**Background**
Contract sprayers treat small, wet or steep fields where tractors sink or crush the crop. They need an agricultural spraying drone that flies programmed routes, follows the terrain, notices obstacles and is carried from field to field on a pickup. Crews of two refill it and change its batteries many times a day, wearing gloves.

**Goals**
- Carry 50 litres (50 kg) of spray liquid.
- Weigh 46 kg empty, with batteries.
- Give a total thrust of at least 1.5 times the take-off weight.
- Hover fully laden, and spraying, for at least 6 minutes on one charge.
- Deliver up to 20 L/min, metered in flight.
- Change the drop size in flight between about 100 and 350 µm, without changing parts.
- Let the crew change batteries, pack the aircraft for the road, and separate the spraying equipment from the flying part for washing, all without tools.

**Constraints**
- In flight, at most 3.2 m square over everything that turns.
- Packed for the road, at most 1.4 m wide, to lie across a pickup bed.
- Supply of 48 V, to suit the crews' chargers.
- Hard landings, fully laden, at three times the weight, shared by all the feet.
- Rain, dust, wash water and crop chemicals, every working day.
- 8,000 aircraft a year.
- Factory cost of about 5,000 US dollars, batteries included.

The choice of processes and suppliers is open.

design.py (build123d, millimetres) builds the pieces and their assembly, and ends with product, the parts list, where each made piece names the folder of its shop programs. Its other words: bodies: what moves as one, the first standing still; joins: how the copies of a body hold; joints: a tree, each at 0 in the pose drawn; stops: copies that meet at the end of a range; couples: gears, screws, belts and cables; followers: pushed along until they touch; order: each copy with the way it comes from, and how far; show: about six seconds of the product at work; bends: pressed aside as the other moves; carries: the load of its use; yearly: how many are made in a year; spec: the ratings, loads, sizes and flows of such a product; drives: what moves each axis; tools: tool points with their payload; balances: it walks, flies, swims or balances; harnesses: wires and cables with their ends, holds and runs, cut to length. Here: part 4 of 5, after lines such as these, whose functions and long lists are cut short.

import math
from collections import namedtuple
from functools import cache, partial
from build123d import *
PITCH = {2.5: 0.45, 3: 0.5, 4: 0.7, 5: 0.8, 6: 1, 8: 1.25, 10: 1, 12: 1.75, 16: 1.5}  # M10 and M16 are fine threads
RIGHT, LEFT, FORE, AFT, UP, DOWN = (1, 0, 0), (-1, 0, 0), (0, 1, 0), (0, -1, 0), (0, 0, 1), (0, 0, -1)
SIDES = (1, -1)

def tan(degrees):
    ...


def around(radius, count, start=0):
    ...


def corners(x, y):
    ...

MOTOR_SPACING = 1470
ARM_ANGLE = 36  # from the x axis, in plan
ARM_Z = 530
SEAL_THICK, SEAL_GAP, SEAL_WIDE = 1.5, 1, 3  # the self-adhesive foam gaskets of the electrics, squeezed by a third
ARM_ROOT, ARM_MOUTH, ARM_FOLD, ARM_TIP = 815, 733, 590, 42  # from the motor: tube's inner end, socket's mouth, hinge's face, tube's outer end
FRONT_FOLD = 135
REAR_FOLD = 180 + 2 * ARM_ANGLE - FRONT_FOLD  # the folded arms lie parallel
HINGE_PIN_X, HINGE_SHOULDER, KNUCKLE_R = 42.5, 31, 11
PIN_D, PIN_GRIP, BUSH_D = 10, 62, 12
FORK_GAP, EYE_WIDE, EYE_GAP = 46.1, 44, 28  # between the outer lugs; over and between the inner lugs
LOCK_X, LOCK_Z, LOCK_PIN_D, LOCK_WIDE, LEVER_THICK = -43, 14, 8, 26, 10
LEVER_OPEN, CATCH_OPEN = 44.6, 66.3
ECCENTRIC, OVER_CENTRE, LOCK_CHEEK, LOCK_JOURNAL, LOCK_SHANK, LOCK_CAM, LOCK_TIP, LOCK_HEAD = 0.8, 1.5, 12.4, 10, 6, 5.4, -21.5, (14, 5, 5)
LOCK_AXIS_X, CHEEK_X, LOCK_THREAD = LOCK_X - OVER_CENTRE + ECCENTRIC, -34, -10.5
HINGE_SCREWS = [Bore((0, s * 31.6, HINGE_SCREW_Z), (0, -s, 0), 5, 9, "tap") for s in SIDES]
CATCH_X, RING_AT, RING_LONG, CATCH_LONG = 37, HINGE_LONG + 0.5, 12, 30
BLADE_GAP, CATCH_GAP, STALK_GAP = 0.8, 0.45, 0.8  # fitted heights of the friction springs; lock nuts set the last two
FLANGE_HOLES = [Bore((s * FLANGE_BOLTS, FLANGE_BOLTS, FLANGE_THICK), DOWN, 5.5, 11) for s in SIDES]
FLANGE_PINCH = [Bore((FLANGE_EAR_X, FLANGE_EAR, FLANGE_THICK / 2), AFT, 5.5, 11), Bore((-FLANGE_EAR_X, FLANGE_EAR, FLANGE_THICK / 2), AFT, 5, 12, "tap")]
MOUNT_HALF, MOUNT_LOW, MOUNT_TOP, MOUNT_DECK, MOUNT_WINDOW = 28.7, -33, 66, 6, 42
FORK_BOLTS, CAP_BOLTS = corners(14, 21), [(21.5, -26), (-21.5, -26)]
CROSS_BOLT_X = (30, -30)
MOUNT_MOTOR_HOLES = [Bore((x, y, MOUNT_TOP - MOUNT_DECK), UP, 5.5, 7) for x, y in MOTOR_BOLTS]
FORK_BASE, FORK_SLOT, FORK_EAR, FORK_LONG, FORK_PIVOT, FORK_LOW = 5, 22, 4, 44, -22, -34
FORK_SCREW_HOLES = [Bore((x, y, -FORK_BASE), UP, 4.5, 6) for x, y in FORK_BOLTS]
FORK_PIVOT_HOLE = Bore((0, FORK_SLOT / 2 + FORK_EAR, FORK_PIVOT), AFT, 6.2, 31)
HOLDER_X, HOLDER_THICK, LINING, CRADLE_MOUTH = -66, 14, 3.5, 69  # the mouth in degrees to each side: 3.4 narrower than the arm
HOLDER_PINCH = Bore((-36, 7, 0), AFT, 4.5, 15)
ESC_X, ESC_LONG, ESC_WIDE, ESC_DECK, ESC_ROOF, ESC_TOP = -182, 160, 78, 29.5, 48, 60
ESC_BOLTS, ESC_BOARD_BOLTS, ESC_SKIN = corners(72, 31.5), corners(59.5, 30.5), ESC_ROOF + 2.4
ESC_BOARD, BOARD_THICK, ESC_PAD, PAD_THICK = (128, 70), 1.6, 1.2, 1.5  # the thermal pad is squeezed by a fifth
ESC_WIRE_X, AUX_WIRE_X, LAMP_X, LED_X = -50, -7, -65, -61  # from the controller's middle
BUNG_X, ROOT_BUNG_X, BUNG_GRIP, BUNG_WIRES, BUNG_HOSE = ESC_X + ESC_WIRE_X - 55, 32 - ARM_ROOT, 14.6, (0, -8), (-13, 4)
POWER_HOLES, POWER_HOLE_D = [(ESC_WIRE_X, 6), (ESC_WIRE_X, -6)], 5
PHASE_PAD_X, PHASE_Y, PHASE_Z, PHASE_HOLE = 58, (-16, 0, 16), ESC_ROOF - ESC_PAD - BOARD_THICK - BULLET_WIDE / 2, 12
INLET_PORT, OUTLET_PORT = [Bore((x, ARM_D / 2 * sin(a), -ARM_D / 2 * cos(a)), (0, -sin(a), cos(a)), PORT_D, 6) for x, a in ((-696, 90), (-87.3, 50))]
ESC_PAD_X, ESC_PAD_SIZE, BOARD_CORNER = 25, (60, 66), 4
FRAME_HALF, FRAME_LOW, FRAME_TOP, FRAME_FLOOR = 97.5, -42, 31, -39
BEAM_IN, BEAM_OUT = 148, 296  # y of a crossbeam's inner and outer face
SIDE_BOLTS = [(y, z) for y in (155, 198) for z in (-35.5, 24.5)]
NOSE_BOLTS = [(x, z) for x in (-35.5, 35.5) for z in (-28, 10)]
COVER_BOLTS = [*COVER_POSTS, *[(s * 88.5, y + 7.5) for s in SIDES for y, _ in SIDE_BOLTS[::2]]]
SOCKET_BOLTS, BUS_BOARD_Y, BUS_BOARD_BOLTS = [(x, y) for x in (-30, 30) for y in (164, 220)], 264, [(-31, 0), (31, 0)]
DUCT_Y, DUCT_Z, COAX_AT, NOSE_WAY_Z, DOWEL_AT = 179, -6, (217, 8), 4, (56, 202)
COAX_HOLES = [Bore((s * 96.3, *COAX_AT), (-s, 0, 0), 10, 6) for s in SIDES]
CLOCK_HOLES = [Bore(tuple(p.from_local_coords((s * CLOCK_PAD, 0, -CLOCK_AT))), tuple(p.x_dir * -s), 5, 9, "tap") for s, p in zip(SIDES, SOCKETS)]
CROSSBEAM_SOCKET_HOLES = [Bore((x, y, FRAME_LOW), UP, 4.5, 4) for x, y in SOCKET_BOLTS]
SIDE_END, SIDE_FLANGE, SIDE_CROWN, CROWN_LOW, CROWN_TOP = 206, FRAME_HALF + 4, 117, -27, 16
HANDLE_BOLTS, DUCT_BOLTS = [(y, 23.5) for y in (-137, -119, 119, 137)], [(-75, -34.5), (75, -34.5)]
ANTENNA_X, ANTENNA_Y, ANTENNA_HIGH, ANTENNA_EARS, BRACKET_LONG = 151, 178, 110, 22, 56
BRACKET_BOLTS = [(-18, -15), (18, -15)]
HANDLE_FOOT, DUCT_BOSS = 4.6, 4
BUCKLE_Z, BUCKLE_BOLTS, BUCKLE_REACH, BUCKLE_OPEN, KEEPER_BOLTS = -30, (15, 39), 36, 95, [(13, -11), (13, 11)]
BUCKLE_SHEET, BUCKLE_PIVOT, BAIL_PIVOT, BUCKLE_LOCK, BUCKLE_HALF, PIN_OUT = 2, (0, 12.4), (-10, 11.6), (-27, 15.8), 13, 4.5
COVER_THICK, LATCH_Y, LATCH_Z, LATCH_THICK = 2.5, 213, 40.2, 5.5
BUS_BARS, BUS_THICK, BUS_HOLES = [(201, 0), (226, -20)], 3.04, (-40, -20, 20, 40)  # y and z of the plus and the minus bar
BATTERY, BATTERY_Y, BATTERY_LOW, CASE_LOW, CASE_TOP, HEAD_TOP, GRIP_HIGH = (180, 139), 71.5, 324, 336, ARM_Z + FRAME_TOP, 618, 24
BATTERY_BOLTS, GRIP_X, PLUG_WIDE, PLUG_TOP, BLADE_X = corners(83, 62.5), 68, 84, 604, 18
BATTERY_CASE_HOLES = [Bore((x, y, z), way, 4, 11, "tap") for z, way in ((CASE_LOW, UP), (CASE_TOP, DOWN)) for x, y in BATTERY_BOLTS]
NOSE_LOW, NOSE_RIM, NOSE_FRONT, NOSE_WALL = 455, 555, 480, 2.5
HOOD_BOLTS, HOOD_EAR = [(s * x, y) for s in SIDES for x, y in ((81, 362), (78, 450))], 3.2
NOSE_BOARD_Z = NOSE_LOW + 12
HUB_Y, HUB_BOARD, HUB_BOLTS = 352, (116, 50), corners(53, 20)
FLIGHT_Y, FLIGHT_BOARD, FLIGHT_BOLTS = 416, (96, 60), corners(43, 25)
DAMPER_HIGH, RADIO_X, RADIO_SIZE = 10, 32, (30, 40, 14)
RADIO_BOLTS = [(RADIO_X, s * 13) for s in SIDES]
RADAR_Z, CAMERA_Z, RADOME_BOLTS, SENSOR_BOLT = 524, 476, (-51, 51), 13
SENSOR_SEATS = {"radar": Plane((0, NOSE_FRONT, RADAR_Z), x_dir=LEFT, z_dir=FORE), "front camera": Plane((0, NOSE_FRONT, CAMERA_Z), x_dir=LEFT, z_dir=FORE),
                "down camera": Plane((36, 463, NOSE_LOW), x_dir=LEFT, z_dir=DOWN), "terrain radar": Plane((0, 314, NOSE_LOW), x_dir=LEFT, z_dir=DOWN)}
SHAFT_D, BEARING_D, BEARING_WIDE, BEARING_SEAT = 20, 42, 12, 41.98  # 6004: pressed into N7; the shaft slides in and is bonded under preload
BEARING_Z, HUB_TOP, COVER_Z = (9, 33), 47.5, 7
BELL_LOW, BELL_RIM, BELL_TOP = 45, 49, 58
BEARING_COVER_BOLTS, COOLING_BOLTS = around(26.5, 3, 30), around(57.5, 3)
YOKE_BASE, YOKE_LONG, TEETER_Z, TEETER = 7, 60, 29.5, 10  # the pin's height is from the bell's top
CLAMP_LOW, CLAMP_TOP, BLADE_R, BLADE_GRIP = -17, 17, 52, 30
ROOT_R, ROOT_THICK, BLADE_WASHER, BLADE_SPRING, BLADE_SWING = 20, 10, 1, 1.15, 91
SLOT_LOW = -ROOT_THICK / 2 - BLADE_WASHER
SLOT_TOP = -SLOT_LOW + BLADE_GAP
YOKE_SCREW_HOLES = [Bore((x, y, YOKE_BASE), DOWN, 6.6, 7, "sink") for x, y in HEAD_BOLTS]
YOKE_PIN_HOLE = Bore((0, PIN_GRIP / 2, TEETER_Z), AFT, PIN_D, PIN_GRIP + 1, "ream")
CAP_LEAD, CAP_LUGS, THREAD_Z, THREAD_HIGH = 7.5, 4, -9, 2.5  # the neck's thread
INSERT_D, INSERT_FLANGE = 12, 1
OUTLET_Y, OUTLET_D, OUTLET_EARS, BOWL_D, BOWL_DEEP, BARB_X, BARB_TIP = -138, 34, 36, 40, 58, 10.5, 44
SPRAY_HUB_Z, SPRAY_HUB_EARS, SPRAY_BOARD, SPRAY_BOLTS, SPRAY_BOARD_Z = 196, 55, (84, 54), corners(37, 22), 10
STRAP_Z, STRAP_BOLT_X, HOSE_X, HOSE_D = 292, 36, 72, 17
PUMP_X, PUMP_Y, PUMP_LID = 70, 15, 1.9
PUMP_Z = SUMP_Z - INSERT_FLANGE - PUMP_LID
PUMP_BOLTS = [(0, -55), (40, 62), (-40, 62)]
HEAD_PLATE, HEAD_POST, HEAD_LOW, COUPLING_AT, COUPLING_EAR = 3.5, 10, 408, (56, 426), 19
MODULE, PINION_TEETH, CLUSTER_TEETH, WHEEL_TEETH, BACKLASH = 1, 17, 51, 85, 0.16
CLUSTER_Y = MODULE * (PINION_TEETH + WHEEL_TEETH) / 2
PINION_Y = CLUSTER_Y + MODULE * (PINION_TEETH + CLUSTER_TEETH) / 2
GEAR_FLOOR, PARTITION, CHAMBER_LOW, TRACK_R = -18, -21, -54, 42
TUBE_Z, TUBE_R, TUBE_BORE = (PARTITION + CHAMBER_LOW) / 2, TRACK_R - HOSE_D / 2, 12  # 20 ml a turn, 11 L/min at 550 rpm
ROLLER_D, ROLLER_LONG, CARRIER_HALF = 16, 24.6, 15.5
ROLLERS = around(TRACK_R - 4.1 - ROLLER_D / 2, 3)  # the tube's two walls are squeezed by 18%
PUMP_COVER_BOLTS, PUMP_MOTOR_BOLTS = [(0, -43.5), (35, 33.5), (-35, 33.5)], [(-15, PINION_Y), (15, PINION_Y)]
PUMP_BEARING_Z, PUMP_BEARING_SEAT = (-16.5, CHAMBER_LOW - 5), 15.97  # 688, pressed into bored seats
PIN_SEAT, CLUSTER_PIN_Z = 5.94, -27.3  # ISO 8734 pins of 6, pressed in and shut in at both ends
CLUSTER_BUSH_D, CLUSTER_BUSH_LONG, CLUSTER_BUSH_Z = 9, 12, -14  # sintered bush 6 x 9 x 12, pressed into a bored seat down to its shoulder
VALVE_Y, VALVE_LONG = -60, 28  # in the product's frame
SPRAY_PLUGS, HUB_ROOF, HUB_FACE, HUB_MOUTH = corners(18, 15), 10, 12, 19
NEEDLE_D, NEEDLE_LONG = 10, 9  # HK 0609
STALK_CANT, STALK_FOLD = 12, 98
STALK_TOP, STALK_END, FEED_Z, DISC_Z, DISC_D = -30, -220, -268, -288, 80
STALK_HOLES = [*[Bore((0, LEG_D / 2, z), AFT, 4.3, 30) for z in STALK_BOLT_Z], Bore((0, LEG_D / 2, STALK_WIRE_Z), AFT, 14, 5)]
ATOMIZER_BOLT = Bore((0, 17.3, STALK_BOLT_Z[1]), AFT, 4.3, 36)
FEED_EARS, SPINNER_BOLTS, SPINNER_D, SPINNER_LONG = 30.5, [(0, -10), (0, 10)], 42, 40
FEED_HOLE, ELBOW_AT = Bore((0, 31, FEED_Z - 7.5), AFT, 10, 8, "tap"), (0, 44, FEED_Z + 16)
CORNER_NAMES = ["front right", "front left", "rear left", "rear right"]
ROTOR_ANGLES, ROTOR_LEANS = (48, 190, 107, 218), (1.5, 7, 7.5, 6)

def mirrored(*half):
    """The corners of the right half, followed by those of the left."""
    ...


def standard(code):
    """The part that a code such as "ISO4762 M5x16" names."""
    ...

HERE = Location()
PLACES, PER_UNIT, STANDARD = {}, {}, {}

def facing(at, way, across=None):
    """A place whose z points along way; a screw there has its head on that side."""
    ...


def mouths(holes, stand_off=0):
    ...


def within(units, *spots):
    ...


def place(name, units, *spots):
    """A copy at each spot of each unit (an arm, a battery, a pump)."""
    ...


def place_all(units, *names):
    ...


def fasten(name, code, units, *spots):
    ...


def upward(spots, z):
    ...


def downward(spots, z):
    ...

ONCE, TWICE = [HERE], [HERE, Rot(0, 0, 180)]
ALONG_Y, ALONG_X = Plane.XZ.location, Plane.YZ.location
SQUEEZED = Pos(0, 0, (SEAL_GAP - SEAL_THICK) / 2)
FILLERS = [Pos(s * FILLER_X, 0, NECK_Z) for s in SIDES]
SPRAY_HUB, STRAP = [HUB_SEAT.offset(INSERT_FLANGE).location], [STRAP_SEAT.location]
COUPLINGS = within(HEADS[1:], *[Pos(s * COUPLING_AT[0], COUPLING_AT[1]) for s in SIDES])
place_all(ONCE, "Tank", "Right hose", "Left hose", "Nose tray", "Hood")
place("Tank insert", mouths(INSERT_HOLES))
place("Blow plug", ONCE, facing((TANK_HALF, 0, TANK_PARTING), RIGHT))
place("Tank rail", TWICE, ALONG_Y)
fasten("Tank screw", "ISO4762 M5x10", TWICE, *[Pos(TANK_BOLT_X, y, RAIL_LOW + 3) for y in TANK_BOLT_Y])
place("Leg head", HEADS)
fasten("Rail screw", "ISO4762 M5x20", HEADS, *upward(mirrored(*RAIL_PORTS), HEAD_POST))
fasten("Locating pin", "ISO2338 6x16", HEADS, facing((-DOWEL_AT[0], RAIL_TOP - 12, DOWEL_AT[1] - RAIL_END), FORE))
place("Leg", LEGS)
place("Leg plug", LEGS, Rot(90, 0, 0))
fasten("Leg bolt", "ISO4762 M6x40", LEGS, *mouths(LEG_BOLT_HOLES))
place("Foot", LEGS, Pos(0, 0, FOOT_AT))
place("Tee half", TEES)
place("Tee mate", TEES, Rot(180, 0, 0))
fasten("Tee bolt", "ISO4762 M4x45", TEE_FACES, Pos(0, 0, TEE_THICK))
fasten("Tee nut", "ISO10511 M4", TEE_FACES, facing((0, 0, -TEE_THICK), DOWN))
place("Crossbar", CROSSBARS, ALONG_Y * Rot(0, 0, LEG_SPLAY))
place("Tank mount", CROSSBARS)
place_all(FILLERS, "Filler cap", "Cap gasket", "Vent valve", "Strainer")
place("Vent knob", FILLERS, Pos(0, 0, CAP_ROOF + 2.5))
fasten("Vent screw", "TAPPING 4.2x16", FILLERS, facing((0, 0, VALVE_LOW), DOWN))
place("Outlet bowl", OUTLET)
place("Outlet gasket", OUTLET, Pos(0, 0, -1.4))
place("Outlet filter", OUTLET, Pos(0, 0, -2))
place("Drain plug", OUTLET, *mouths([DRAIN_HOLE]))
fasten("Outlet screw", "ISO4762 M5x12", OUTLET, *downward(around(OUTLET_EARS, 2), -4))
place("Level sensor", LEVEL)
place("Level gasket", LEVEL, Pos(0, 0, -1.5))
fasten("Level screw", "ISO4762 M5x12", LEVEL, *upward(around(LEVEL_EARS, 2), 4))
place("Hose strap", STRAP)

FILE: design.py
fasten("Strap screw", "ISO4762 M5x12", STRAP, *upward(around(STRAP_BOLT_X, 2), INSERT_FLANGE + 3))
place("Spray hub base", SPRAY_HUB)
fasten("Spray hub screw", "ISO4762 M5x10", SPRAY_HUB, *upward(around(SPRAY_HUB_EARS, 2), 3))
HUB_INSIDE = within(SPRAY_HUB, Pos(0, 0, SPRAY_BOARD_Z))
place_all(HUB_INSIDE, "Spray board", "Spray hub cover")
place("Spray hub gasket", HUB_INSIDE, SQUEEZED)
place("Payload socket", HUB_INSIDE, *upward(SPRAY_PLUGS[:1], 0))
place("Level socket", HUB_INSIDE, *upward(SPRAY_PLUGS[1:2], 0))
place("Pump socket", HUB_INSIDE, *upward(SPRAY_PLUGS[:1:-1], 0))
place("Socket nut", HUB_INSIDE, *upward(SPRAY_PLUGS, HUB_FACE))
fasten("Spray cover screw", "TAPPING 2.9x19", SPRAY_HUB, *upward(SPRAY_BOLTS, SPRAY_BOARD_Z + HUB_FACE))
place("Hose coupling", COUPLINGS)
fasten("Coupling screw", "ISO4762 M5x12", COUPLINGS, Pos(0, COUPLING_EAR, 12))

# Pumps, right and left
PUMPS = [Pos(s * PUMP_X, PUMP_Y, PUMP_Z) for s in SIDES]
CARRIERS, PINIONS = within(PUMPS, Pos(0, 0, TUBE_Z)), within(PUMPS, Pos(0, PINION_Y))
place_all(PUMPS, "Pump housing", "Pump lid", "Pump cover", "Pump shaft", "Pump wheel")
place_all(PINIONS, "Pinion", "Pump motor", "Pump motor shaft")
place("Cluster gear", PUMPS, Pos(0, CLUSTER_Y))
place("Cluster bush", PUMPS, Pos(0, CLUSTER_Y, CLUSTER_BUSH_Z))
place("Cluster pin", PUMPS, Pos(0, CLUSTER_Y, CLUSTER_PIN_Z))
place_all(within(PUMPS, Pos(0, 0, PUMP_BEARING_Z[0])), "Gear bearing inner", "Gear bearing outer")
place_all(within(PUMPS, Pos(0, 0, PUMP_BEARING_Z[1])), "Cover bearing inner", "Cover bearing outer")
place("Lip seal", PUMPS, Pos(0, 0, PARTITION - 0.7))
place("Carrier half", CARRIERS, HERE, Rot(180, 0, 0))
place("Roller", CARRIERS, *upward(ROLLERS, 0))
place("Roller bearing", CARRIERS, *within(upward(ROLLERS, 0), Pos(0, 0, ROLLER_LONG / 2 - NEEDLE_LONG), facing((0, 0, NEEDLE_LONG - ROLLER_LONG / 2), DOWN)))
place("Roller pin", CARRIERS, *upward(ROLLERS, -15))
place("Pump tube", [CARRIERS[0], CARRIERS[1] * Rot(0, 180, 0)])
place("Check valve", [facing((s * (PUMP_X + TUBE_R), VALVE_Y, PUMP_Z + TUBE_Z), AFT) for s in SIDES])
place("Hose clamp", [tail for s, valve, coupling in zip(SIDES, PLACES["Check valve"], COUPLINGS) for tail in (
    facing((s * BARB_X, OUTLET_Y + BARB_TIP - 9, PUMP_Z + TUBE_Z), FORE, DOWN), *[facing(valve.position + (0, y, 0), FORE, (s, 0, 0)) for y in (4.5, -VALVE_LONG - 4.5)], coupling * facing((0, -17, 27), FORE, UP))])
fasten("Pump bolt", "ISO4762 M5x30", PUMPS, *downward(PUMP_BOLTS, PARTITION))
fasten("Pump cover screw", "TAPPING 3.5x13", PUMPS, *downward(PUMP_COVER_BOLTS, CHAMBER_LOW - 3))
fasten("Pump motor screw", "ISO7380 M3x8", PUMPS, *upward(PUMP_MOTOR_BOLTS, GEAR_FLOOR))

# Centre frame: the first unit is the front or the right one
BEAMS = within(TWICE, Pos(0, 0, ARM_Z))
FLANKS, DUCTS = within(BEAMS, Pos(SIDE_FLANGE, 0) * ALONG_X), within(BEAMS, facing((FRAME_HALF, 0, 0), LEFT, AFT))
BRACKETS = [Pos(0, ANTENNA_Y) * beam for beam in BEAMS]
POSTS = within(BRACKETS, Pos(ANTENNA_X, 0, CROWN_TOP))
BARS, BUS_BOARDS = within(BEAMS, *[Pos(0, y, z) for y, z in BUS_BARS]), within(BEAMS, Pos(0, BUS_BOARD_Y, FRAME_FLOOR + 6))
TAIL = [BEAMS[1] * facing((0, BEAM_OUT, 0), FORE, LEFT)]
LATCHES = within(BEAMS, Pos(0, LATCH_Y, LATCH_Z))
BUCKLES = within(BEAMS, facing((SIDE_CROWN, 0, BUCKLE_Z), RIGHT, DOWN))
KEEPERS = within(BUCKLES, Pos(BUCKLE_REACH, 0))
place_all(BEAMS, "Crossbeam", "Beam cover", "Battery socket")
place("Beam gasket", BEAMS, Pos(0, 0, FRAME_TOP) * SQUEEZED)
place("Socket gasket", BEAMS, Pos(0, 0, FRAME_TOP - SEAL_GAP) * SQUEEZED)
place("Way gasket", BEAMS, facing((0, BEAM_OUT - 1.65, NOSE_WAY_Z), FORE))
fasten("Clock screw", "ISO7380 M5x8", BEAMS, *mouths(CLOCK_HOLES))
place("Coax grommet", BEAMS[:1], *mouths(COAX_HOLES))
place("Blind grommet", BEAMS[1:], *mouths(COAX_HOLES))
place("Side beam", BEAMS, ALONG_Y)
fasten("Side screw", "ISO4762 M5x16", FLANKS, *upward(mirrored(*SIDE_BOLTS), 0))
place("Handle", FLANKS)
fasten("Handle screw", "ISO7380 M4x10", FLANKS, *upward(HANDLE_BOLTS, HANDLE_FOOT))
place("Cable duct", DUCTS)
fasten("Duct screw", "ISO7380 M4x8", DUCTS, *upward(DUCT_BOLTS, DUCT_BOSS))
place("Antenna bracket", BRACKETS, ALONG_Y)
fasten("Bracket screw", "ISO7380 M4x8", BRACKETS, *[facing((SIDE_CROWN + 3, y, z), RIGHT) for y, z in BRACKET_BOLTS])
place_all(POSTS, "Antenna post", "Antenna")
place("Antenna grommet", POSTS, facing((0, 0, -3), DOWN))
fasten("Post screw", "ISO7380 M3x6", POSTS, *upward(around(ANTENNA_EARS, 2, 90), 3))
fasten("Cover screw", "ISO7380 M5x10", BEAMS, *upward(COVER_BOLTS, FRAME_TOP + COVER_THICK))
fasten("Socket screw", "ISO7380 M4x10", BEAMS, *mouths(CROSSBEAM_SOCKET_HOLES))
place("Bus bar", BARS)
fasten("Terminal screw", "ISO7380 M5x10", BARS, *[Pos(x, 0, BUS_THICK) for x in BUS_HOLES])
place("Bus board", BUS_BOARDS)
fasten("Bus board screw", "ISO7380 M3x8", BUS_BOARDS, *upward(BUS_BOARD_BOLTS, BOARD_THICK))
place("Tail cover", TAIL)
place("Grommet", TAIL, Pos(0, NOSE_WAY_Z, 3))
fasten("Tail screw", "ISO7380 M5x10", TAIL, *upward(NOSE_BOLTS, 3))
place("Battery latch", LATCHES)
place("Latch spring", LATCHES, Pos(0, 0, LATCH_THICK))
place("Latch screw", LATCHES)
place_all(BUCKLES, "Buckle base", "Buckle lever", "Buckle bail")
place("Buckle pin", BUCKLES, facing((BUCKLE_LOCK[0], BUCKLE_HALF, BUCKLE_LOCK[1]), FORE))
fasten("Buckle screw", "ISO7380 M5x8", BUCKLES, *[Pos(-x, 0, BUCKLE_SHEET) for x in BUCKLE_BOLTS])
place("Buckle keeper", KEEPERS)
fasten("Keeper screw", "ISO7380 M5x8", KEEPERS, *upward(KEEPER_BOLTS, BUCKLE_SHEET))

# Batteries, front and rear
BATTERIES = within(TWICE, Pos(0, BATTERY_Y))
place_all(BATTERIES, "Battery case", "Battery foot", "Battery head", "Cell stack", "Cell potting", "Battery manager", "Battery plug")
place("Battery grip", BATTERIES, Pos(0, 0, HEAD_TOP))
fasten("Battery screw", "ISO7380 M4x12", BATTERIES, *mouths(BATTERY_CASE_HOLES, 3))
place("Battery foot sleeve", BATTERIES, *mouths(BATTERY_CASE_HOLES[:4]))
place("Battery head sleeve", BATTERIES, *mouths(BATTERY_CASE_HOLES[4:]))
fasten("Grip screw", "TAPPING 4.2x13", BATTERIES, *downward(around(GRIP_X, 2), HEAD_TOP - 2.4))

# Nose
HUB, FLIGHT = [Pos(0, HUB_Y, NOSE_BOARD_Z)], [Pos(0, FLIGHT_Y, NOSE_LOW + NOSE_WALL + DAMPER_HIGH)]
RADAR, FRONT_CAMERA, DOWN_CAMERA, TERRAIN = [seat.location for seat in SENSOR_SEATS.values()]


def nose_wall(z):
    """The thickness of the tray's front and rear wall, whose inside has draft."""
    return NOSE_WALL + 0.5 + (NOSE_RIM + 4 - z) * tan(0.6)


place_all([RADAR], "Radar", "Radome")
place("Camera", [FRONT_CAMERA, DOWN_CAMERA])
place("Terrain radar", [TERRAIN])
SENSOR_BACKS = [seat * Pos(0, 0, -wall) for seat, wall in ((RADAR, nose_wall(RADAR_Z)), (FRONT_CAMERA, nose_wall(CAMERA_Z)), (DOWN_CAMERA, NOSE_WALL), (TERRAIN, NOSE_WALL))]
fasten("Sensor screw", "ISO7380 M3x8", SENSOR_BACKS, *downward(around(SENSOR_BOLT, 2), 0))
fasten("Radome insert", "INSERT M4x8", [RADAR], *[facing((x, 0, 0), DOWN) for x in RADOME_BOLTS])
fasten("Radome screw", "ISO4762 M4x12", SENSOR_BACKS[:1], *[facing((x, 0, 0), DOWN) for x in RADOME_BOLTS])
fasten("Nose screw", "ISO7380 M5x10", ONCE, *[facing((x, BEAM_OUT + nose_wall(ARM_Z + z), ARM_Z + z), FORE) for x, z in NOSE_BOLTS])
place("Hub board", HUB)
fasten("Hub board screw", "TAPPING 2.9x9.5", HUB, *upward(HUB_BOLTS, BOARD_THICK))
place("Radio", HUB, Pos(0, 0, BOARD_THICK))
fasten("Radio screw", "ISO7380 M3x6", HUB, *downward(RADIO_BOLTS, 0))
place("Damper", FLIGHT, *upward(FLIGHT_BOLTS, -DAMPER_HIGH))
fasten("Damper screw", "ISO7380 M3x6", FLIGHT, *downward(FLIGHT_BOLTS, -DAMPER_HIGH - NOSE_WALL))
place("Hood gasket", ONCE, Pos(0, 0, NOSE_RIM) * SQUEEZED)
place("Flight board", FLIGHT)
place("Computer case", FLIGHT, Pos(0, 0, BOARD_THICK))
fasten("Computer screw", "ISO7380 M3x12", FLIGHT, *upward(FLIGHT_BOLTS, BOARD_THICK + 7.2))
fasten("Hood screw", "TAPPING 3.5x13", ONCE, *upward(HOOD_BOLTS, NOSE_RIM + HOOD_EAR))

# Arms. An arm's hand is the side of its own y on which the hinge pin stands.
ARM_ANGLES, HANDS = (ARM_ANGLE, 180 - ARM_ANGLE, 180 + ARM_ANGLE, -ARM_ANGLE), (-1, 1, -1, 1)
ARMS = [Pos(x, y, ARM_Z) * Rot(0, 0, angle) for (x, y), angle in zip(corners(MOTOR_SPACING / 2, MOTOR_SPACING / 2), ARM_ANGLES)]
INNER_HINGES, OUTER_HINGES = [[arm * facing((-ARM_FOLD, 0, 0), way, (0, hand, 0)) for arm, hand in zip(ARMS, HANDS)] for way in (LEFT, RIGHT)]
FOLDS = [arm * Pos(-ARM_FOLD, hand * HINGE_PIN_X) for arm, hand in zip(ARMS, HANDS)]
LEVERS = [arm * facing((-ARM_FOLD - LOCK_Z, hand * LOCK_X, 0), (0, 0, -hand), RIGHT) for arm, hand in zip(ARMS, HANDS)]
CATCHES = [arm * facing((RING_AT + RING_LONG + CATCH_GAP + CATCH_LONG / 2 - ARM_FOLD, 0, 0), (hand, 0, 0), (0, hand, 0)) for arm, hand in zip(ARMS, HANDS)]
CATCH_PIVOTS = within(OUTER_HINGES, Pos(CATCH_X, 0, RING_AT))
FLANGES = within([Pos(-ARM_MOUTH, 0) * ALONG_X], *TWICE)
HOLDERS = [arm * facing((HOLDER_X, 0, 0), (side, 0, 0), (0, side, 0)) for arm, side in zip(ARMS, (1, -1, -1, 1))]
CONTROLLERS, MOTORS = within(ARMS, Pos(ESC_X, 0)), within(ARMS, Pos(0, 0, MOUNT_TOP))
ESC_BOARDS = within(CONTROLLERS, facing((0, 0, ESC_ROOF - ESC_PAD), DOWN, RIGHT))
TIPS, FORKS, PIVOTS = within(ARMS, Pos(ARM_TIP, 0) * ALONG_X), within(ARMS, Pos(0, 0, MOUNT_LOW)), within(ARMS, Pos(0, 0, MOUNT_LOW + FORK_PIVOT))
place("Inner arm", [arm * Rot(90 + 90 * hand, 0, 0) for arm, hand in zip(ARMS, HANDS)])
place_all(ARMS, "Outer arm", "Motor mount")
INLETS, OUTLETS = [within(tubes, facing(port.at, -Vector(port.way), RIGHT)) for tubes, port in ((PLACES["Inner arm"], INLET_PORT), (ARMS, OUTLET_PORT))]
place("Inlet plug", INLETS[:2])
place("Outlet plug", OUTLETS[:2])
place("Inlet grommet", INLETS[2:])
place("Outlet grommet", OUTLETS[2:])
place("Half flange", ARMS, *FLANGES)
fasten("Flange screw", "ISO4762 M5x16", ARMS, *within(FLANGES, *mouths(FLANGE_HOLES)))
fasten("Pinch screw", "ISO4762 M5x20", ARMS, *within(FLANGES, *mouths(FLANGE_PINCH[:1])))
place("Inner hinge", INNER_HINGES)
place("Outer hinge", OUTER_HINGES)
fasten("Inner tube screw", "ISO7380 M5x8", INNER_HINGES, *mouths(HINGE_SCREWS))
fasten("Outer tube screw", "ISO7380 M5x8", OUTER_HINGES, *mouths(HINGE_SCREWS))
place("Lever pin", INNER_HINGES, facing((LOCK_X, -LOCK_WIDE / 2, LOCK_Z), FORE))
place("Lock pin", OUTER_HINGES, facing((LOCK_AXIS_X, 0, LOCK_Z), FORE, LEFT))
fasten("Lock nut", "ISO10511 M6", PLACES["Lock pin"], facing((0, 0, -LOCK_CHEEK), DOWN))
place("Hinge bush", FOLDS, Pos(0, 0, EYE_WIDE / 2), facing((0, 0, -EYE_WIDE / 2), DOWN))
place("Hinge pin", FOLDS, Pos(0, 0, PIN_GRIP / 2))
CLIP = Pos(0, 0, -PIN_GRIP - 1.22)
fasten("Hinge clip", "DIN6799 8", PLACES["Hinge pin"], CLIP * Rot(0, 0, 180))
place("Lock lever", LEVERS)
place("Catch ring", OUTER_HINGES, Pos(0, 0, RING_AT))
place("Safety catch", CATCHES)
place("Catch spring", CATCH_PIVOTS, facing((0, 0, RING_LONG + CATCH_GAP), DOWN, RIGHT))
fasten("Catch screw", "ISO4762 M4x50", CATCH_PIVOTS, Pos(0, 0, RING_LONG + CATCH_GAP + CATCH_LONG))
fasten("Catch nut", "ISO10511 M4", CATCH_PIVOTS, Rot(180, 0, 0))
place_all(HOLDERS, "Arm holder", "Holder lining")
fasten("Holder screw", "ISO4762 M4x20", HOLDERS, *mouths([HOLDER_PINCH]))
fasten("Holder nut", "ISO10511 M4", HOLDERS, Rot(180, 0, 0) * mouths([HOLDER_PINCH])[0])
place("Cable bung", ARMS, Pos(BUNG_X, 0) * ALONG_X)
place("Root bung", ARMS, Pos(ROOT_BUNG_X, 0) * ALONG_X)
place("Arm liner", ARMS, ALONG_X)
fasten("Mount bolt", "ISO4762 M5x65", ARMS, *[facing((x, MOUNT_HALF, 0), FORE) for x in CROSS_BOLT_X])
fasten("Mount nut", "ISO10511 M5", ARMS, *[facing((x, -MOUNT_HALF, 0), AFT) for x in CROSS_BOLT_X])
place("End cap", TIPS)
fasten("End cap screw", "ISO4762 M4x10", TIPS, *upward(CAP_BOLTS, 2.5))
place("Fork", FORKS)
fasten("Fork screw", "ISO4762 M4x14", FORKS, *mouths(FORK_SCREW_HOLES))
fasten("Fork bolt", "ISO4762 M6x40", FORKS, *mouths([FORK_PIVOT_HOLE]))
fasten("Fork nut", "ISO10511 M6", PIVOTS, facing((0, -FORK_SLOT / 2 - FORK_EAR, 0), AFT))
place("Arm foot", PIVOTS[:2], ALONG_Y)
place_all(CONTROLLERS, "Controller base", "Controller clamp", "Controller case")
fasten("Controller screw", "ISO4762 M4x45", CONTROLLERS, *downward(ESC_BOLTS, -5))
place("Phase grommet", CONTROLLERS, *[facing((ESC_LONG / 2 - 0.1, y, PHASE_Z), RIGHT) for y in PHASE_Y])
place("Thermal pad", CONTROLLERS, Pos(ESC_PAD_X, 0, ESC_ROOF - ESC_PAD))
place("Controller gasket", CONTROLLERS, Pos(0, 0, ESC_DECK - SEAL_GAP) * SQUEEZED)
place("Lamp lens", CONTROLLERS, Pos(LAMP_X, 0, ESC_SKIN))
place("Controller board", ESC_BOARDS)
place("Supply socket", ESC_BOARDS, *upward(POWER_HOLES, BOARD_THICK))
place("Phase socket", ESC_BOARDS, *[Pos(PHASE_PAD_X, -y, BOARD_THICK) for y in PHASE_Y])
fasten("Controller board screw", "ISO7380 M3x8", ESC_BOARDS, *upward(ESC_BOARD_BOLTS, BOARD_THICK))

# Motors and propellers; the front right and the rear left one turn anticlockwise
ROTORS = [motor * Rot(0, 0, angle - arm) for motor, angle, arm in zip(MOTORS, ROTOR_ANGLES, ARM_ANGLES)]
YOKES = within(ROTORS, Pos(0, 0, BELL_TOP))
CLAMPS = [yoke * Pos(0, 0, TEETER_Z) * Rot(0, -lean, 0) for yoke, lean in zip(YOKES, ROTOR_LEANS)]
ROOTS = within(TWICE, Pos(BLADE_R, 0))
place_all(MOTORS, "Motor base", "Stator", "Windings", "Cooling cover", "Bearing cover")
fasten("Motor screw", "ISO4762 M5x14", ARMS, *mouths(MOUNT_MOTOR_HOLES))
place_all(within(MOTORS, Pos(0, 0, BEARING_Z[0])), "Lower bearing inner", "Lower bearing outer")
place_all(within(MOTORS, Pos(0, 0, BEARING_Z[1])), "Upper bearing inner", "Upper bearing outer")
place("Bearing spacer", MOTORS, Pos(0, 0, BEARING_Z[0] + BEARING_WIDE))
fasten("Bearing cover screw", "ISO7380 M3x8", MOTORS, *downward(BEARING_COVER_BOLTS, 4))
fasten("Cooling cover screw", "ISO7380 M3x6", MOTORS, *upward(COOLING_BOLTS, 7))
place_all(ROTORS, "Rotor bell", "Magnet ring", "Motor shaft")

place("Circlip", ROTORS, Pos(0, 0, BEARING_Z[0] - 1.25))
place("Yoke", YOKES)
fasten("Yoke screw", "ISO10642 M6x16", YOKES, *mouths(YOKE_SCREW_HOLES))
place("Teeter pin", YOKES, *mouths([YOKE_PIN_HOLE]))
fasten("Teeter clip", "DIN6799 8", YOKES, facing(YOKE_PIN_HOLE.at, FORE, DOWN) * CLIP)
place("Blade clamp", CLAMPS)
place("Teeter bush", CLAMPS, *[facing((0, s * EYE_WIDE / 2, 0), (0, s, 0)) for s in SIDES])
SPINS = ("ccw", "cw")
for n, hand in enumerate(SPINS):
    place(f"Blade {hand}", CLAMPS[n::2], *ROOTS)
    place(f"Blade core {hand}", CLAMPS[n::2], *ROOTS)
place("Blade washer", CLAMPS, *within(ROOTS, Pos(0, 0, SLOT_LOW), Pos(0, 0, ROOT_THICK / 2)))
place("Blade spring washer", CLAMPS, *within(ROOTS, Pos(0, 0, SLOT_TOP - BLADE_SPRING)))
place("Blade bolt", CLAMPS, *within(ROOTS, facing((0, 0, CLAMP_TOP), DOWN)))
fasten("Blade nut washer", "ISO7089 M8", CLAMPS, *within(ROOTS, Pos(0, 0, CLAMP_TOP)))
fasten("Blade nut", "ISO10511 M8", CLAMPS, *within(ROOTS, Pos(0, 0, CLAMP_TOP + 1.6)))

# Spray stalks, left and right
STALKS = within(PIVOTS[2:], Rot(0, -STALK_CANT, 0) * Pos(0, STALK_GAP / 2))
place("Stalk knuckle", STALKS, ALONG_Y)
place("Stalk spring", STALKS, facing((0, (STALK_GAP - FORK_SLOT) / 2, 0), AFT))
place("Stalk grommet", STALKS, facing(STALK_HOLES[-1].at, FORE, UP))
place_all(STALKS, "Stalk", "Stalk boot", "Atomizer housing", "Feed plate", "Feed elbow", "Atomizer motor", "Atomizer shaft", "Spray disc")
fasten("Knuckle bolt", "ISO4762 M4x35", STALKS, *mouths(STALK_HOLES[:1]))
fasten("Atomizer bolt", "ISO4762 M4x40", STALKS, *mouths([ATOMIZER_BOLT]))
fasten("Stalk nut", "ISO10511 M4", STALKS, *within(TWICE[1:], *mouths([STALK_HOLES[0], ATOMIZER_BOLT])))
fasten("Feed plate screw", "TAPPING 3.5x13", STALKS, *downward(around(FEED_EARS, 2), FEED_Z - 3))
fasten("Atomizer motor screw", "ISO7380 M3x8", STALKS, *downward(SPINNER_BOLTS, FEED_Z - 3))
fasten("Disc nut", "ISO10511 M4", STALKS, facing((0, 0, DISC_Z), DOWN))


def placed(name, piece=None):
    piece = standard(STANDARD[name]) if piece is None else piece
    return [at * piece for at in PLACES[name]]


# ---- What the pieces are

# Deep and finned shells are die castings. The small, solid parts that bear the rotors' and the landings' loads are forgings.
NYLON, WROUGHT, EXTRUDED, DIE_CAST, FOAM = "PA6-GF30", "aluminium 6061-T6", "aluminium 6063-T6", "aluminium A380", "foam"  # the foam is closed-cell EPDM
BLACK, ANODISED, RED, GREY = "#1b1c1e plastic", "#17181a anodised", "#d8281e plastic", "#3c3f44 plastic"
MADE = {
    (NYLON, BLACK): "Leg plug, Tee half, Tee mate, Tank mount, Hose strap, Spray hub base, Spray hub cover, Pump housing, Pump cover, Pump wheel, Carrier half, Handle, Cable duct, Tail cover, Battery latch, "
                    "Battery grip, Nose tray, Catch ring, Arm holder, Arm liner, Arm foot, Controller base, Controller clamp, Cooling cover, Bearing cover, Stalk knuckle, Atomizer housing, Spray disc",
    ("PPS-GF40", "#46484e plastic"): "Blade ccw, Blade cw, Blade core ccw, Blade core cw",
    (NYLON, RED): "Safety catch, End cap",
    ("ASA", RED): "Hood, Vent knob",
    ("ASA", BLACK): "Antenna post, Radome",
    ("PP-GF30", GREY): "Filler cap, Strainer",
    ("PP-GF30", BLACK): "Outlet bowl",
    ("PC-ABS V0", BLACK): "Battery foot",
    ("PC-ABS V0", "#b4b8bd plastic"): "Battery head",
    ("PC", "clear"): "Lamp lens",
    ("acetal (POM)", "white plastic"): "Cluster gear, Roller",
    ("HDPE", "#f0f1ee plastic"): "Tank",
    ("rubber EPDM", "black rubber"): "Foot, Stalk boot, Holder lining, Cable bung, Root bung, Cap gasket",
    ("silicone", "red rubber"): "Vent valve",
    (FOAM, "black rubber"): "Outlet gasket, Level gasket, Spray hub gasket, Controller gasket, Beam gasket, Socket gasket, Way gasket, Hood gasket",
    (DIE_CAST, "#17181a paint"): "Crossbeam, Beam cover, Controller case, Computer case, Feed plate",
    (WROUGHT, ANODISED): "Leg head, Half flange, Inner hinge, Outer hinge, Motor base, Rotor bell, "
                       "Inner arm, Outer arm, Leg, Crossbar, Stalk, Motor mount, Fork, Lock lever, Yoke, Blade clamp",
    (WROUGHT, "aluminium"): "Bearing spacer",
    (EXTRUDED, ANODISED): "Tank rail, Side beam, Antenna bracket",
    (EXTRUDED, "#a9adb3 anodised"): "Battery case",
    ("aluminium 5052-H32", ANODISED): "Pump lid",
    ("copper", "tin"): "Bus bar",
    ("bolt steel 23MnB4", "zinc steel"): "Hinge pin, Teeter pin, Lock pin",
    ("alloy steel 42CrMo4", "blackened steel"): "Motor shaft",
    ("stainless steel 303", "stainless steel"): "Pump shaft",
    ("sintered steel", "steel"): "Pinion",
    ("FR4", "green"): "Controller board, Bus board, Hub board, Flight board, Spray board",
}


def split(names):
    return names.split(", ")


def thread(d, start, end, male=False, pitch=None):
    return {"male": male, "d": d, "pitch": pitch or PITCH[d], "from": list(start), "to": list(end)}


def tapped(d, spots, start, end):
    return [thread(d, (x, y, start), (x, y, end)) for x, y in spots]


def bought(what, material, finish, grams, **more):
    return {"bought": what, "material": material, "finish": finish, "grams": grams, **more}


LIFT_MOTOR = "frameless outrunner motor 136 x 27, 36 slots, 42 poles, 78 rpm/V, 48 V 4100 W"
PUMP_MOTOR = "brushless motor 42 x 37 with driver and speed output, 48 V 130 W, 8250 rpm"
DISC_MOTOR = "sealed brushless motor 42 x 40 with driver, 48 V 300 W, 16000 rpm"
PACK = "lithium polymer pack 13S, 48 V 20 Ah, with protection, thermistor, precharge, ideal-diode switch and blade plug"
BUCKLE = "adjustable toggle latch 95 x 45, U-bolt M4, with a sprung safety pin, zinc steel, 1600 N"
SENSOR_THREADS = tapped(3, around(SENSOR_BOLT, 2), 0, 7)
PIECES = {name: {"folder": name.lower().replace(" ", "_"), "material": material, "finish": finish} for (material, finish), names in MADE.items() for name in split(names)}
PIECES["Teeter pin"]["folder"] = "hinge_pin"
PIECES["Lock pin"]["threads"] = [thread(LOCK_SHANK, (0, 0, LOCK_THREAD), (0, 0, LOCK_TIP), True)]
PIECES |= {name: {"bought": code, "finish": "blackened steel"} for name, code in STANDARD.items()}
PIECES["Cover screw"] |= {"material": "steel 10.9", "finish": "blackened steel, with a patch of thread lock"}
PIECES |= {f"{seat} bearing {part}": {"bought": f"BEARING {size}"} for seat, size in (("Lower", 6004), ("Upper", 6004), ("Gear", 688), ("Cover", 688)) for part in ("inner", "outer")}
PIECES |= {name: bought("flanged composite bush 10 x 12 x 9, flange 18", "mild steel strip with sintered bronze and PTFE lining", "tin-plated steel", 3.39) for name in ("Hinge bush", "Teeter bush")}
PIECES |= {name: bought("EPDM spray hose 12 x 17, 6 bar", "rubber EPDM", "black rubber", 55, tube=HOSE_D) for name in ("Right hose", "Left hose")}
PIECES |= {name: bought("rubber grommet 8 x 12, for a wall of 3", "rubber EPDM", "black rubber", 1) for name in ("Grommet", "Antenna grommet")}
PIECES |= {name: bought("edge grommet 21 x 24, for a wall of 1.6", "rubber EPDM", "black rubber", 0.8) for name in ("Inlet grommet", "Outlet grommet")}
PIECES |= {name: bought("blind edge grommet 24, for a wall of 1.6", "rubber EPDM", "black rubber", 2.4) for name in ("Inlet plug", "Outlet plug")}
PIECES |= {name: bought("steel sleeve 4.3 x 6 x 3", "steel", "zinc steel", 0.32) for name in ("Battery foot sleeve", "Battery head sleeve")}
PIECES |= {f"{name} socket": bought(f"M12 panel socket for a board, {kind}, IP67, with O-ring", "brass", "nickel", 14, threads=[thread(16, (0, 0, HUB_ROOF), (0, 0, HUB_MOUTH), True)])
           for name, kind in (("Payload", "T-coded, 63 V 12 A"), ("Pump", "A-coded, 250 V 4 A"), ("Level", "B-coded, 60 V 4 A"))}
PIECES |= {name: bought(f"disc spring DIN 2093 {size}", "spring steel 51CrV4", "phosphated, dark grey", grams, flexible=True)
           for name, size, grams in (("Catch spring", "A, 8 x 4.2 x 0.4, 210 N", 0.11), ("Latch spring", "B, 10 x 5.2 x 0.4, 209 N", 0.18), ("Stalk spring", "A, 12.5 x 6.2 x 0.7, 660 N", 0.5),
                                     ("Blade spring washer", "C, 20 x 10.2 x 0.5, 254 N", 0.9))}
PIECES |= {
    "Stator": bought(LIFT_MOTOR, "electrical steel", "dark grey paint", 740),
    "Windings": bought(LIFT_MOTOR, "copper", "copper", 330),
    "Magnet ring": bought(LIFT_MOTOR, "steel", "#17181a paint", 540),
    "Circlip": bought("shaft circlip DIN 471 20 x 1.2, groove 19 x 1.3", "spring steel", "blackened steel", 1.3, flexible=True),
    "Lever pin": bought("grooved pin ISO 8745, 8 x 26", "steel", "zinc steel", 10),
    "Socket nut": bought("panel nut M16 x 1.5, 19 across flats, 3 high", "brass", "nickel", 3, threads=tapped(16, [(0, 0)], 0, 3)),
    "Supply socket": bought("bullet socket 8 mm, 170 A, upright, for a board", "copper", "gold", 5),
    "Phase socket": bought("bullet socket 8 mm, 170 A, lying, for a board", "copper", "gold", 7),
    "Roller bearing": bought("sealed drawn-cup needle bearing HK 0609, 6 x 10 x 9", "bearing steel", "steel", 2.5),
    **{name: bought("hardened dowel pin ISO 8734, 6 x 30", "hardened steel", "steel", 6.6) for name in ("Roller pin", "Cluster pin")},
    "Cluster bush": bought("sintered bronze bush 6 x 9 x 12, bore E7", "sintered bronze SINT-A50, oil-soaked", "bronze, brass-coloured", 2.8),
    "Radio": bought("video and command radio 2.4 GHz, 2 km, two antennas, two camera inputs, serial, 12 V 4 W", "aluminium", "aluminium", 28, threads=tapped(3, RADIO_BOLTS, 0, 6)),
    "Damper": bought("silicone gel mount 10 x 10, M3 inside at both ends, 0.4 N/mm", "silicone", "grey rubber", 1.6, threads=tapped(3, [(0, 0)], 0, 4.1) + tapped(3, [(0, 0)], DAMPER_HIGH, DAMPER_HIGH - 4.1)),
    "Cell potting": bought("soft closed-cell polyurethane potting foam, V0, 0.12 g/cm3", "foam", "grey rubber", 145),
    "Feed elbow": bought("swivel push-in elbow for 10 mm hose, M10 x 1, with O-ring", "PP", BLACK, 8, threads=[thread(FEED_HOLE.d, FEED_HOLE.at, Vector(FEED_HOLE.at) + Vector(FEED_HOLE.way) * 6.5, True)]),
    "Blade bolt": bought("shoulder screw 10 x 30, M8, ISO 7379, 12.9", "steel", "blackened steel", 33, threads=[thread(8, (0, 0, -2.8), (0, 0, -13), True)]),
    "Latch screw": bought("shoulder screw 5 x 6, M4, 12.9", "alloy steel 12.9", "blackened steel", 3.4, threads=[thread(4, (0, 0, -2), (0, 0, -8), True)]),
    "Blade washer": bought("ptfe washer M10, 10.2 x 36 x 1", "PTFE", "white plastic", 2),
    "Thermal pad": bought("soft thermal pad 60 x 66 x 1.5, 6 W/mK", "silicone", "grey rubber", 17),
    "Cell stack": bought(PACK, "lithium cells", "aluminium", 5200),
    "Battery manager": bought(PACK, "FR4", "green plastic", 210),
    "Battery plug": bought(PACK, "PBT-GF30", BLACK, 190),
    "Battery socket": bought("touch-proof blade socket 60 V 300 A, two poles with M5 terminals and data pins", "PBT-GF30", BLACK, 210,
                             threads=[*[t for y, z in BUS_BARS for t in tapped(5, [(x, y) for x in BUS_HOLES], z, z - 10)], *tapped(4, SOCKET_BOLTS, FRAME_FLOOR, FRAME_FLOOR + 9)]),
    "Antenna": bought("GNSS and 2.4 GHz antenna 25 x 108, with two leads", "ABS", BLACK, 28),
    "Radar": bought("obstacle radar 77 GHz, 12 V 6 W, CAN", "PC", BLACK, 110, threads=SENSOR_THREADS),
    "Terrain radar": bought("terrain radar 24 GHz, 12 V 3 W, CAN", "PC", BLACK, 85, threads=SENSOR_THREADS),
    "Camera": bought("sealed camera module, 12 V 2 W, video over a twisted pair", "PC", BLACK, 22, threads=SENSOR_THREADS),
    "Phase grommet": bought("rubber grommet 9.2 x 12, for a wall of 3", "rubber EPDM", "black rubber", 0.5),
    "Coax grommet": bought("rubber grommet 4 x 10, for a wall of 3", "rubber EPDM", "black rubber", 0.6),
    "Blind grommet": bought("blind rubber grommet 10, for a wall of 3", "rubber EPDM", "black rubber", 0.7),
    "Stalk grommet": bought("edge grommet 11 x 14, for a wall of 1.6", "rubber EPDM", "black rubber", 0.4),
    "Hose clamp": bought("stepless ear clamp 17.5, band 7 x 0.6", "stainless steel 304", "stainless steel", 2.3, flexible=True),
    "Buckle base": bought(BUCKLE, "zinc steel", "zinc steel", 34),
    "Buckle lever": bought(BUCKLE, "zinc steel", "zinc steel", 43),
    "Buckle bail": bought(BUCKLE, "zinc steel", "zinc steel", 26),
    "Buckle pin": bought(BUCKLE, "zinc steel", "zinc steel", 5),
    "Buckle keeper": bought("ribbed catch plate for toggle latch 110, 36 wide, welded from steel S355, zinc-plated", "zinc steel", "zinc steel", 26.4),
    "Tank insert": bought("spin-weld boss 12, polyethylene, with a blind stainless nut M5", "HDPE", "#f0f1ee plastic", 3, threads=tapped(5, [(0, 0)], INSERT_FLANGE, -10)),
    "Blow plug": bought("weld-in bung 16, polyethylene", "HDPE", "#f0f1ee plastic", 1.2),
    "Drain plug": bought("wing plug M12 with sealing lip, polypropylene", "PP", BLACK, 2.6, threads=[thread(12, (0, 0, 0), (0, 0, -10), True)]),
    "Level sensor": bought("hydrostatic level sensor, stem 160, 3.3 V, with lead", "PP", BLACK, 45),
    "Outlet filter": bought("filter disc 38.6, stainless mesh", "stainless steel 316", "stainless steel", 2, flexible=True),
    "Hose coupling": bought("elbow quick coupling with a tail for 12 mm hose", "acetal (POM)", BLACK, 22),
    "Check valve": bought("check valve with tails for 12 mm hose", "PP", BLACK, 12),
    "Pump tube": bought("peristaltic pump tube 12 x 17", "TPE", "black rubber", 34, tube=HOSE_D),
    "Lip seal": bought("rotary shaft seal 8 x 16 x 4, type A, fkm", "rubber FKM", "black rubber", 1),
    "Pump motor": bought(PUMP_MOTOR, "aluminium", ANODISED, 195, threads=tapped(3, [(x, 0) for x, _ in PUMP_MOTOR_BOLTS], PARTITION, PARTITION - 7)),
    "Pump motor shaft": bought(PUMP_MOTOR, "steel", "steel", 5),
    "Atomizer motor": bought(DISC_MOTOR, "aluminium", ANODISED, 190, threads=tapped(3, SPINNER_BOLTS, FEED_Z, FEED_Z + 7)),
    "Atomizer shaft": bought(DISC_MOTOR, "stainless steel 316", "stainless steel", 12, threads=[thread(4, (0, 0, DISC_Z + 0.5), (0, 0, DISC_Z - 7), True)]),
}


# ---- How they hold together and move. Screws in metal threads without a lock nut are set with thread locker.

def copies(names, unit=None):
    """The copies of these pieces: all of them, or those of one unit."""
    return [f"{name}-{n + 1}" for name in split(names) for n in range(len(PLACES[name])) if unit in (None, n // PER_UNIT[name])]


def where(copy):
    name, number = copy.rsplit("-", 1)
    return PLACES[name][int(number) - 1]


def point(frame, *at):
    return [round(v, 3) + 0.0 for v in (frame * Pos(*at or (0, 0, 0))).position]


def heading(frame, way=UP):
    return [round(v, 6) + 0.0 for v in (frame * Pos(*way)).position - frame.position]


BODIES, JOINS, JOINTS, STOPS, COUPLES, FOLLOWERS, DRIVES = {"sprayer": copies("Tank")}, [], [], [], [], [], []


def joined(kind, *pairs):
    """Joins each copy of a pair's first piece to the copy of the second that it sits on."""
    for pair in pairs:
        many, few = [copies(name) for name in split(pair)]
        JOINS.extend([copy, few[n * len(few) // len(many)], kind] for n, copy in enumerate(many))


def joint(name, on, members, frame, axis=UP, travel=None, kind="hinge", stops=(), **more):
    """A joint and the body that it moves, which takes its name; stops are (value, the two copies that meet)."""
    BODIES[name] = members
    JOINTS.append({"name": name, "type": kind, "on": on, "moves": name, "at": point(frame), "axis": heading(frame, axis), **({"range": list(travel)} if travel else {}), **more})
    STOPS.extend({"joint": name, "at": value, "between": pair} for value, pair in stops)


def blades_of(rotor):
    """The two blades of a rotor, each as its skin and its core."""
    hand = SPINS[rotor % 2]
    return list(zip(copies(f"Blade {hand}", rotor // 2), copies(f"Blade core {hand}", rotor // 2)))


def drive(name, motor, rated, peak, rpm):
    DRIVES.append({"joint": name, "by": motor, "rated": rated, "peak": peak, "speed": 6 * rpm})


joined("overmould", "Blade ccw, Blade core ccw", "Blade cw, Blade core cw")
joined("weld", "Blow plug, Tank", "Tank insert, Tank")  # spin-welded
joined("press", "Radome insert, Radome")  # knurled, and set hot
joined("press", "Outlet filter, Outlet bowl", "Locating pin, Leg head", "Foot, Leg", "Cluster pin, Pump housing", "Pinion, Pump motor shaft", "Lip seal, Pump housing", "Gear bearing outer, Pump housing",
       "Cover bearing outer, Pump cover", "Gear bearing inner, Pump shaft", "Roller bearing, Roller", "Pump tube, Outlet bowl", "Check valve, Pump tube", "Lever pin, Inner hinge",
       "Hinge bush, Outer hinge", "Teeter bush, Blade clamp", "Motor shaft, Rotor bell", "Lower bearing outer, Motor base",
       "Upper bearing outer, Motor base", "Stalk boot, Stalk", "Cap gasket, Filler cap", "Level gasket, Level sensor", "Cable bung, Outer arm", "Root bung, Inner arm", "Vent valve, Filler cap",
       "Battery foot sleeve, Battery foot", "Battery head sleeve, Battery head")
joined("solder", "Supply socket, Controller board", "Phase socket, Controller board", "Payload socket, Spray board", "Pump socket, Spray board", "Level socket, Spray board")
joined("snap", "Grommet, Tail cover", "Antenna grommet, Antenna bracket", "Phase grommet, Controller case", "Stalk grommet, Stalk")
JOINS += [[f"{name} grommet-{n}", wall, "snap"] for n in (1, 2) for name, wall in (("Coax", "Crossbeam-1"), ("Blind", "Crossbeam-2"), ("Inlet", f"Inner arm-{n + 2}"), ("Outlet", f"Outer arm-{n + 2}"))]
joined("glue", "Inner hinge, Inner arm", "Outer hinge, Outer arm", "Catch ring, Outer arm", "Lamp lens, Controller case", "Stator, Motor base", "Magnet ring, Rotor bell", "Antenna, Antenna post",
       "Thermal pad, Controller case", "Holder lining, Arm holder", "Lower bearing inner, Motor shaft", "Upper bearing inner, Motor shaft", "Cell potting, Battery case", "Cell stack, Cell potting",
       "Spray hub gasket, Spray hub base", "Controller gasket, Controller base", "Beam gasket, Crossbeam", "Socket gasket, Battery socket", "Way gasket, Crossbeam", "Hood gasket, Nose tray")
JOINS += [[f"{port} plug-{n}", f"{tube_name}-{n}", "snap"] for n in (1, 2) for port, tube_name in (("Inlet", "Inner arm"), ("Outlet", "Outer arm"))]
JOINS += [[pin, half, "press"] for n in (0, 1) for pin in copies("Roller pin", n) for half in copies("Carrier half", n)]
JOINS += [[f"{hand} hose-1", f"{tail}-{n}", "press"] for n, hand in enumerate(("Right", "Left"), 1) for tail in ("Check valve", "Hose coupling")]
JOINS += [[clamp, line, "crimp"] for clamp, line in zip(copies("Hose clamp"), [line for line in split("Pump tube-1, Right hose-1, Pump tube-2, Left hose-1") for _ in SIDES])]

UNBUCKLED = {f"{side} {part}": value for side in ("right", "left") for part, value in (("safety pin", PIN_OUT), ("bail", BUCKLE_OPEN), ("buckle", BUCKLE_OPEN))}
PLATFORM = ("Crossbeam, Side beam, Side screw, Handle, Handle screw, Cable duct, Duct screw, Antenna bracket, Bracket screw, Antenna grommet, Antenna post, Antenna, Post screw, Beam cover, Cover screw, Battery socket, Socket screw, "
            "Bus bar, Terminal screw, Bus board, Bus board screw, Tail cover, Grommet, Tail screw, Latch spring, Latch screw, Coax grommet, Blind grommet, Inlet grommet, Buckle base, Buckle screw, Nose tray, Nose screw, Hood, Hood screw, Radar, Radome, "
            "Radome insert, Radome screw, Camera, Terrain radar, Sensor screw, Hub board, Hub board screw, Flight board, Computer case, Computer screw, Inner arm, Half flange, Flange screw, Pinch screw, Inner hinge, "
            "Inner tube screw, Lever pin, Hinge pin, Hinge clip, Clock screw, Root bung, Inlet plug, Beam gasket, Socket gasket, Way gasket, Hood gasket, Radio, Radio screw, Damper, Damper screw")
# Shut, the buckles hold the platform on the sprayer's locating pins; it lifts off only when both are open
joint("platform", "sprayer", copies(PLATFORM), BEAMS[0], UP, (0, 170), "slide", [(0, copies("Side beam, Tank rail", 0))], comes_out=True, lifts_off=True, after=UNBUCKLED)
for n, (side, end) in enumerate((("right", "front"), ("left", "rear"))):
    # A shut buckle lies past dead centre and is pinned; only an open one is left to the hand
    joint(f"{side} buckle", "platform", copies("Buckle lever", n), BUCKLES[n] * Pos(0, 0, BUCKLE_PIVOT[1]), FORE, (0, BUCKLE_OPEN), after={f"{side} safety pin": PIN_OUT}, holds_by="hand")
    joint(f"{side} safety pin", f"{side} buckle", copies("Buckle pin", n), PLACES["Buckle pin"][n], UP, (0, PIN_OUT), "slide", [(at, copies("Buckle pin, Buckle lever", n)) for at in (0, PIN_OUT)])
    joint(f"{side} bail", f"{side} buckle", copies("Buckle bail", n), BUCKLES[n] * Pos(BAIL_PIVOT[0], 0, BAIL_PIVOT[1]), AFT, (0, BUCKLE_OPEN))
    FOLLOWERS.append({"joint": f"{side} bail", "between": copies("Buckle bail, Buckle keeper", n), "pushed": True})
    joint(f"{end} latch", "platform", copies("Battery latch", n), LATCHES[n], holds_by=copies("Latch spring, Battery latch", n))
    # A seated pack is held by its latch; the hand has it only while it is drawn out
    joint(f"{end} battery", "platform", copies("Battery case, Battery foot, Battery head, Battery grip, Cell stack, Cell potting, Battery manager, Battery plug, Battery foot sleeve, Battery head sleeve, Battery screw, Grip screw", n), BATTERIES[n] * Pos(0, 0, ARM_Z), UP, (0, 250),
          "slide", [(0, copies("Battery head, Side beam", n))], comes_out=True, after={f"{end} latch": 90}, holds_by="hand")
    joint(f"{side} cap", "sprayer", copies("Filler cap, Cap gasket, Vent knob, Vent valve, Vent screw", n), FILLERS[n], UP, (0, 900), "screw", pitch=CAP_LEAD, comes_out=True)
    pump, cluster, pinion = f"{side} pump", f"{side} cluster", f"{side} pinion"
    joint(pump, "sprayer", copies("Pump shaft, Pump wheel, Carrier half, Roller pin, Gear bearing inner, Cover bearing inner", n), PUMPS[n], (0, 0, -SIDES[n]))
    for r, roller in enumerate(copies("Roller", n)):
        joint(f"{side} roller {r + 1}", pump, [roller, *copies("Roller bearing", n)[2 * r:2 * r + 2]], where(roller))
    joint(cluster, "sprayer", copies("Cluster gear, Cluster bush", n), PLACES["Cluster gear"][n], (0, 0, -SIDES[n]))
    joint(pinion, "sprayer", copies("Pinion, Pump motor shaft", n), PINIONS[n], (0, 0, -SIDES[n]))
    COUPLES += [{"follows": cluster, "drive": pump, "ratio": -WHEEL_TEETH / PINION_TEETH, "between": copies("Cluster gear, Pump wheel", n)},
                {"follows": pinion, "drive": cluster, "ratio": -CLUSTER_TEETH / PINION_TEETH, "between": copies("Pinion, Cluster gear", n)}]
    drive(pump, copies("Pump motor, Pump motor shaft", n), 2, 4, 550)
joint("drain", "sprayer", copies("Drain plug"), PLACES["Drain plug"][0], UP, (0, 2050), "screw", pitch=PITCH[12], comes_out=True)

OUTER_ARM = ("Outer arm, Outer hinge, Outer tube screw, Lock pin, Lock nut, Hinge bush, Catch ring, Catch spring, Catch screw, Catch nut, Arm holder, Holder lining, Holder screw, Holder nut, Cable bung, Arm liner, Motor mount, Mount bolt, Mount nut, "
             "End cap, End cap screw, Fork, Fork screw, Fork bolt, Fork nut, Controller base, Controller clamp, Controller case, Controller screw, Phase grommet, Thermal pad, Lamp lens, Controller board, Controller board screw, "
             "Motor base, Stator, Windings, Cooling cover, Bearing cover, Motor screw, Lower bearing outer, Upper bearing outer, Bearing spacer, Bearing cover screw, Cooling cover screw, Controller gasket, Supply socket, Phase socket")
STALK = "Stalk knuckle, Stalk spring, Stalk, Stalk grommet, Stalk boot, Atomizer housing, Feed plate, Feed elbow, Atomizer motor, Knuckle bolt, Atomizer bolt, Stalk nut, Feed plate screw, Atomizer motor screw"

def stowed(k):
    """What is done before an arm folds: the head is turned across it, the blades are laid along it, catch and lever are opened."""
    name, skew = CORNER_NAMES[k], HANDS[k] * (-9 if k < 2 else 20)
    return {f"{name} teeter": -ROTOR_LEANS[k], f"{name} rotor": ARM_ANGLES[k] + 90 + skew - ROTOR_ANGLES[k], f"{name} blade 1": 90, f"{name} blade 2": -90, f"{name} catch": CATCH_OPEN, f"{name} lever": LEVER_OPEN}


for k, name in enumerate(CORNER_NAMES):
    arm, rotor, teeter, lean = f"{name} arm", f"{name} rotor", f"{name} teeter", ROTOR_LEANS[k]
    if k < 2:
        joint(arm, "platform", copies(OUTER_ARM + ", Arm foot, Outlet plug", k), FOLDS[k], (0, 0, HANDS[k]), (0, FRONT_FOLD), stops=[(FRONT_FOLD, copies("Outer hinge, Inner hinge", k))],
              after=stowed(k), holds_by=copies("Lock lever, Lock pin", k))
    else:  # a rear arm folds against the front one
        front, side = 3 - k, name.split()[1]
        joint(arm, "platform", copies(OUTER_ARM, k) + copies("Outlet grommet", k - 2), FOLDS[k], (0, 0, HANDS[k]), (0, REAR_FOLD), stops=[(REAR_FOLD, copies("Holder lining", k) + copies("Outer arm", front))],
              after={**stowed(front), f"{CORNER_NAMES[front]} arm": FRONT_FOLD, f"{side} stalk": STALK_FOLD, **stowed(k)}, holds_by=copies("Lock lever, Lock pin", k))
        joint(f"{side} stalk", arm, copies(STALK, k - 2), PIVOTS[k], FORE, (0, STALK_FOLD), stops=[(angle, copies("Stalk knuckle", k - 2) + copies("Fork", k)) for angle in (0, STALK_FOLD)],
              holds_by=copies("Stalk spring", k - 2) + copies("Fork", k))
        joint(f"{side} disc", f"{side} stalk", copies("Atomizer shaft, Spray disc, Disc nut", k - 2), STALKS[k - 2] * Pos(0, 0, FEED_Z))
        drive(f"{side} disc", copies("Atomizer motor, Atomizer shaft", k - 2), 0.18, 0.3, 16000)
    joint(f"{name} catch", arm, copies("Safety catch", k), CATCHES[k] * Pos(CATCH_X, 0), DOWN, (0, CATCH_OPEN), stops=[(angle, copies("Safety catch, Outer arm", k)) for angle in (0, CATCH_OPEN)],
          holds_by=copies("Catch spring, Safety catch", k))
    # A shut lever is held by the safety catch; only an open one is left to the hand
    joint(f"{name} lever", "platform", copies("Lock lever", k), LEVERS[k], UP, (0, LEVER_OPEN), stops=[(LEVER_OPEN, copies("Lock lever, Inner hinge", k))], after={f"{name} catch": CATCH_OPEN}, holds_by="hand")
    joint(rotor, arm, copies("Rotor bell, Magnet ring, Motor shaft, Circlip, Lower bearing inner, Upper bearing inner, Yoke, Yoke screw, Teeter pin, Teeter clip", k), ROTORS[k])
    drive(rotor, copies("Stator, Magnet ring", k), 17, 26, 2500)
    ends = (-TEETER - lean, TEETER - lean)
    joint(teeter, rotor, copies("Blade clamp, Teeter bush, Blade washer, Blade spring washer, Blade bolt, Blade nut washer, Blade nut", k), CLAMPS[k], AFT, ends, stops=[(angle, copies("Blade clamp, Yoke", k)) for angle in ends], holds_by="load")
    for b, (blade, core) in enumerate(blades_of(k)):
        ends = (-BLADE_SWING, BLADE_SWING)
        joint(f"{name} blade {b + 1}", teeter, [blade, core], where(blade), UP, ends, stops=[(angle, [blade, *copies("Blade clamp", k)]) for angle in ends], holds_by=[copies("Blade washer", k)[2 * b + 1], blade])


# ---- Order of assembly

def put(names, way=UP, travel=60, unit=None, **more):
    """Steps that bring copies in; way is where they come from, in each piece's own frame."""
    steps = []
    for batch in [copies(name, unit) for name in split(names)] if isinstance(names, str) else [names]:
        ways = {}
        for copy in batch:
            ways.setdefault(tuple(heading(where(copy), way)), []).append(copy)
        steps += [{"put": alike, "from": list(direction), "travel": travel, **more} for direction, alike in ways.items()]
    return steps


def together(names, way, travel, unit):
    """The parts of a bought unit, in one step."""
    return put(copies(names, unit), way, travel)


def first(name, unit=0):
    return [{"put": copies(name, unit)[:1]}]


def aside(name, steps, frame, way=UP, travel=80, **more):
    """A group that is built on the bench and then fitted."""
    return [{"group": name, "steps": steps}, {"put": ["@" + name], "from": heading(frame, way), "travel": travel, **more}]


def threaded(names):
    """Hoses are bent into place; their clamps ride on them and are crimped there"""
    return [{"put": [copy], "in_place": "threaded"} for copy in copies(names)]


def pump_steps(n):
    fit = partial(put, unit=n)
    upper, lower = copies("Carrier half", n)
    rollers = [step for r, roller in enumerate(copies("Roller", n)) for step in aside(roller.lower(), [{"put": [roller]}, *put(copies("Roller bearing", n)[2 * r:2 * r + 2])], HERE)]
    carrier = [*first("Pump shaft", n), *put([lower], UP), *fit("Roller pin"), *rollers, *put([upper])]
    cluster = aside(f"cluster {n + 1}", [*first("Cluster gear", n), *fit("Cluster bush")], HERE)
    return aside(f"pump {n + 1}", [
        *first("Pump housing", n), *fit("Lip seal", DOWN), *together("Gear bearing inner, Gear bearing outer", UP, 30, n), *together("Pump motor, Pump motor shaft", DOWN, 60, n),
        *fit("Pump motor screw, Pinion, Cluster pin"), *cluster, *aside(f"carrier {n + 1}", carrier, HERE, DOWN), *fit("Pump wheel, Pump lid")], HERE, DOWN)
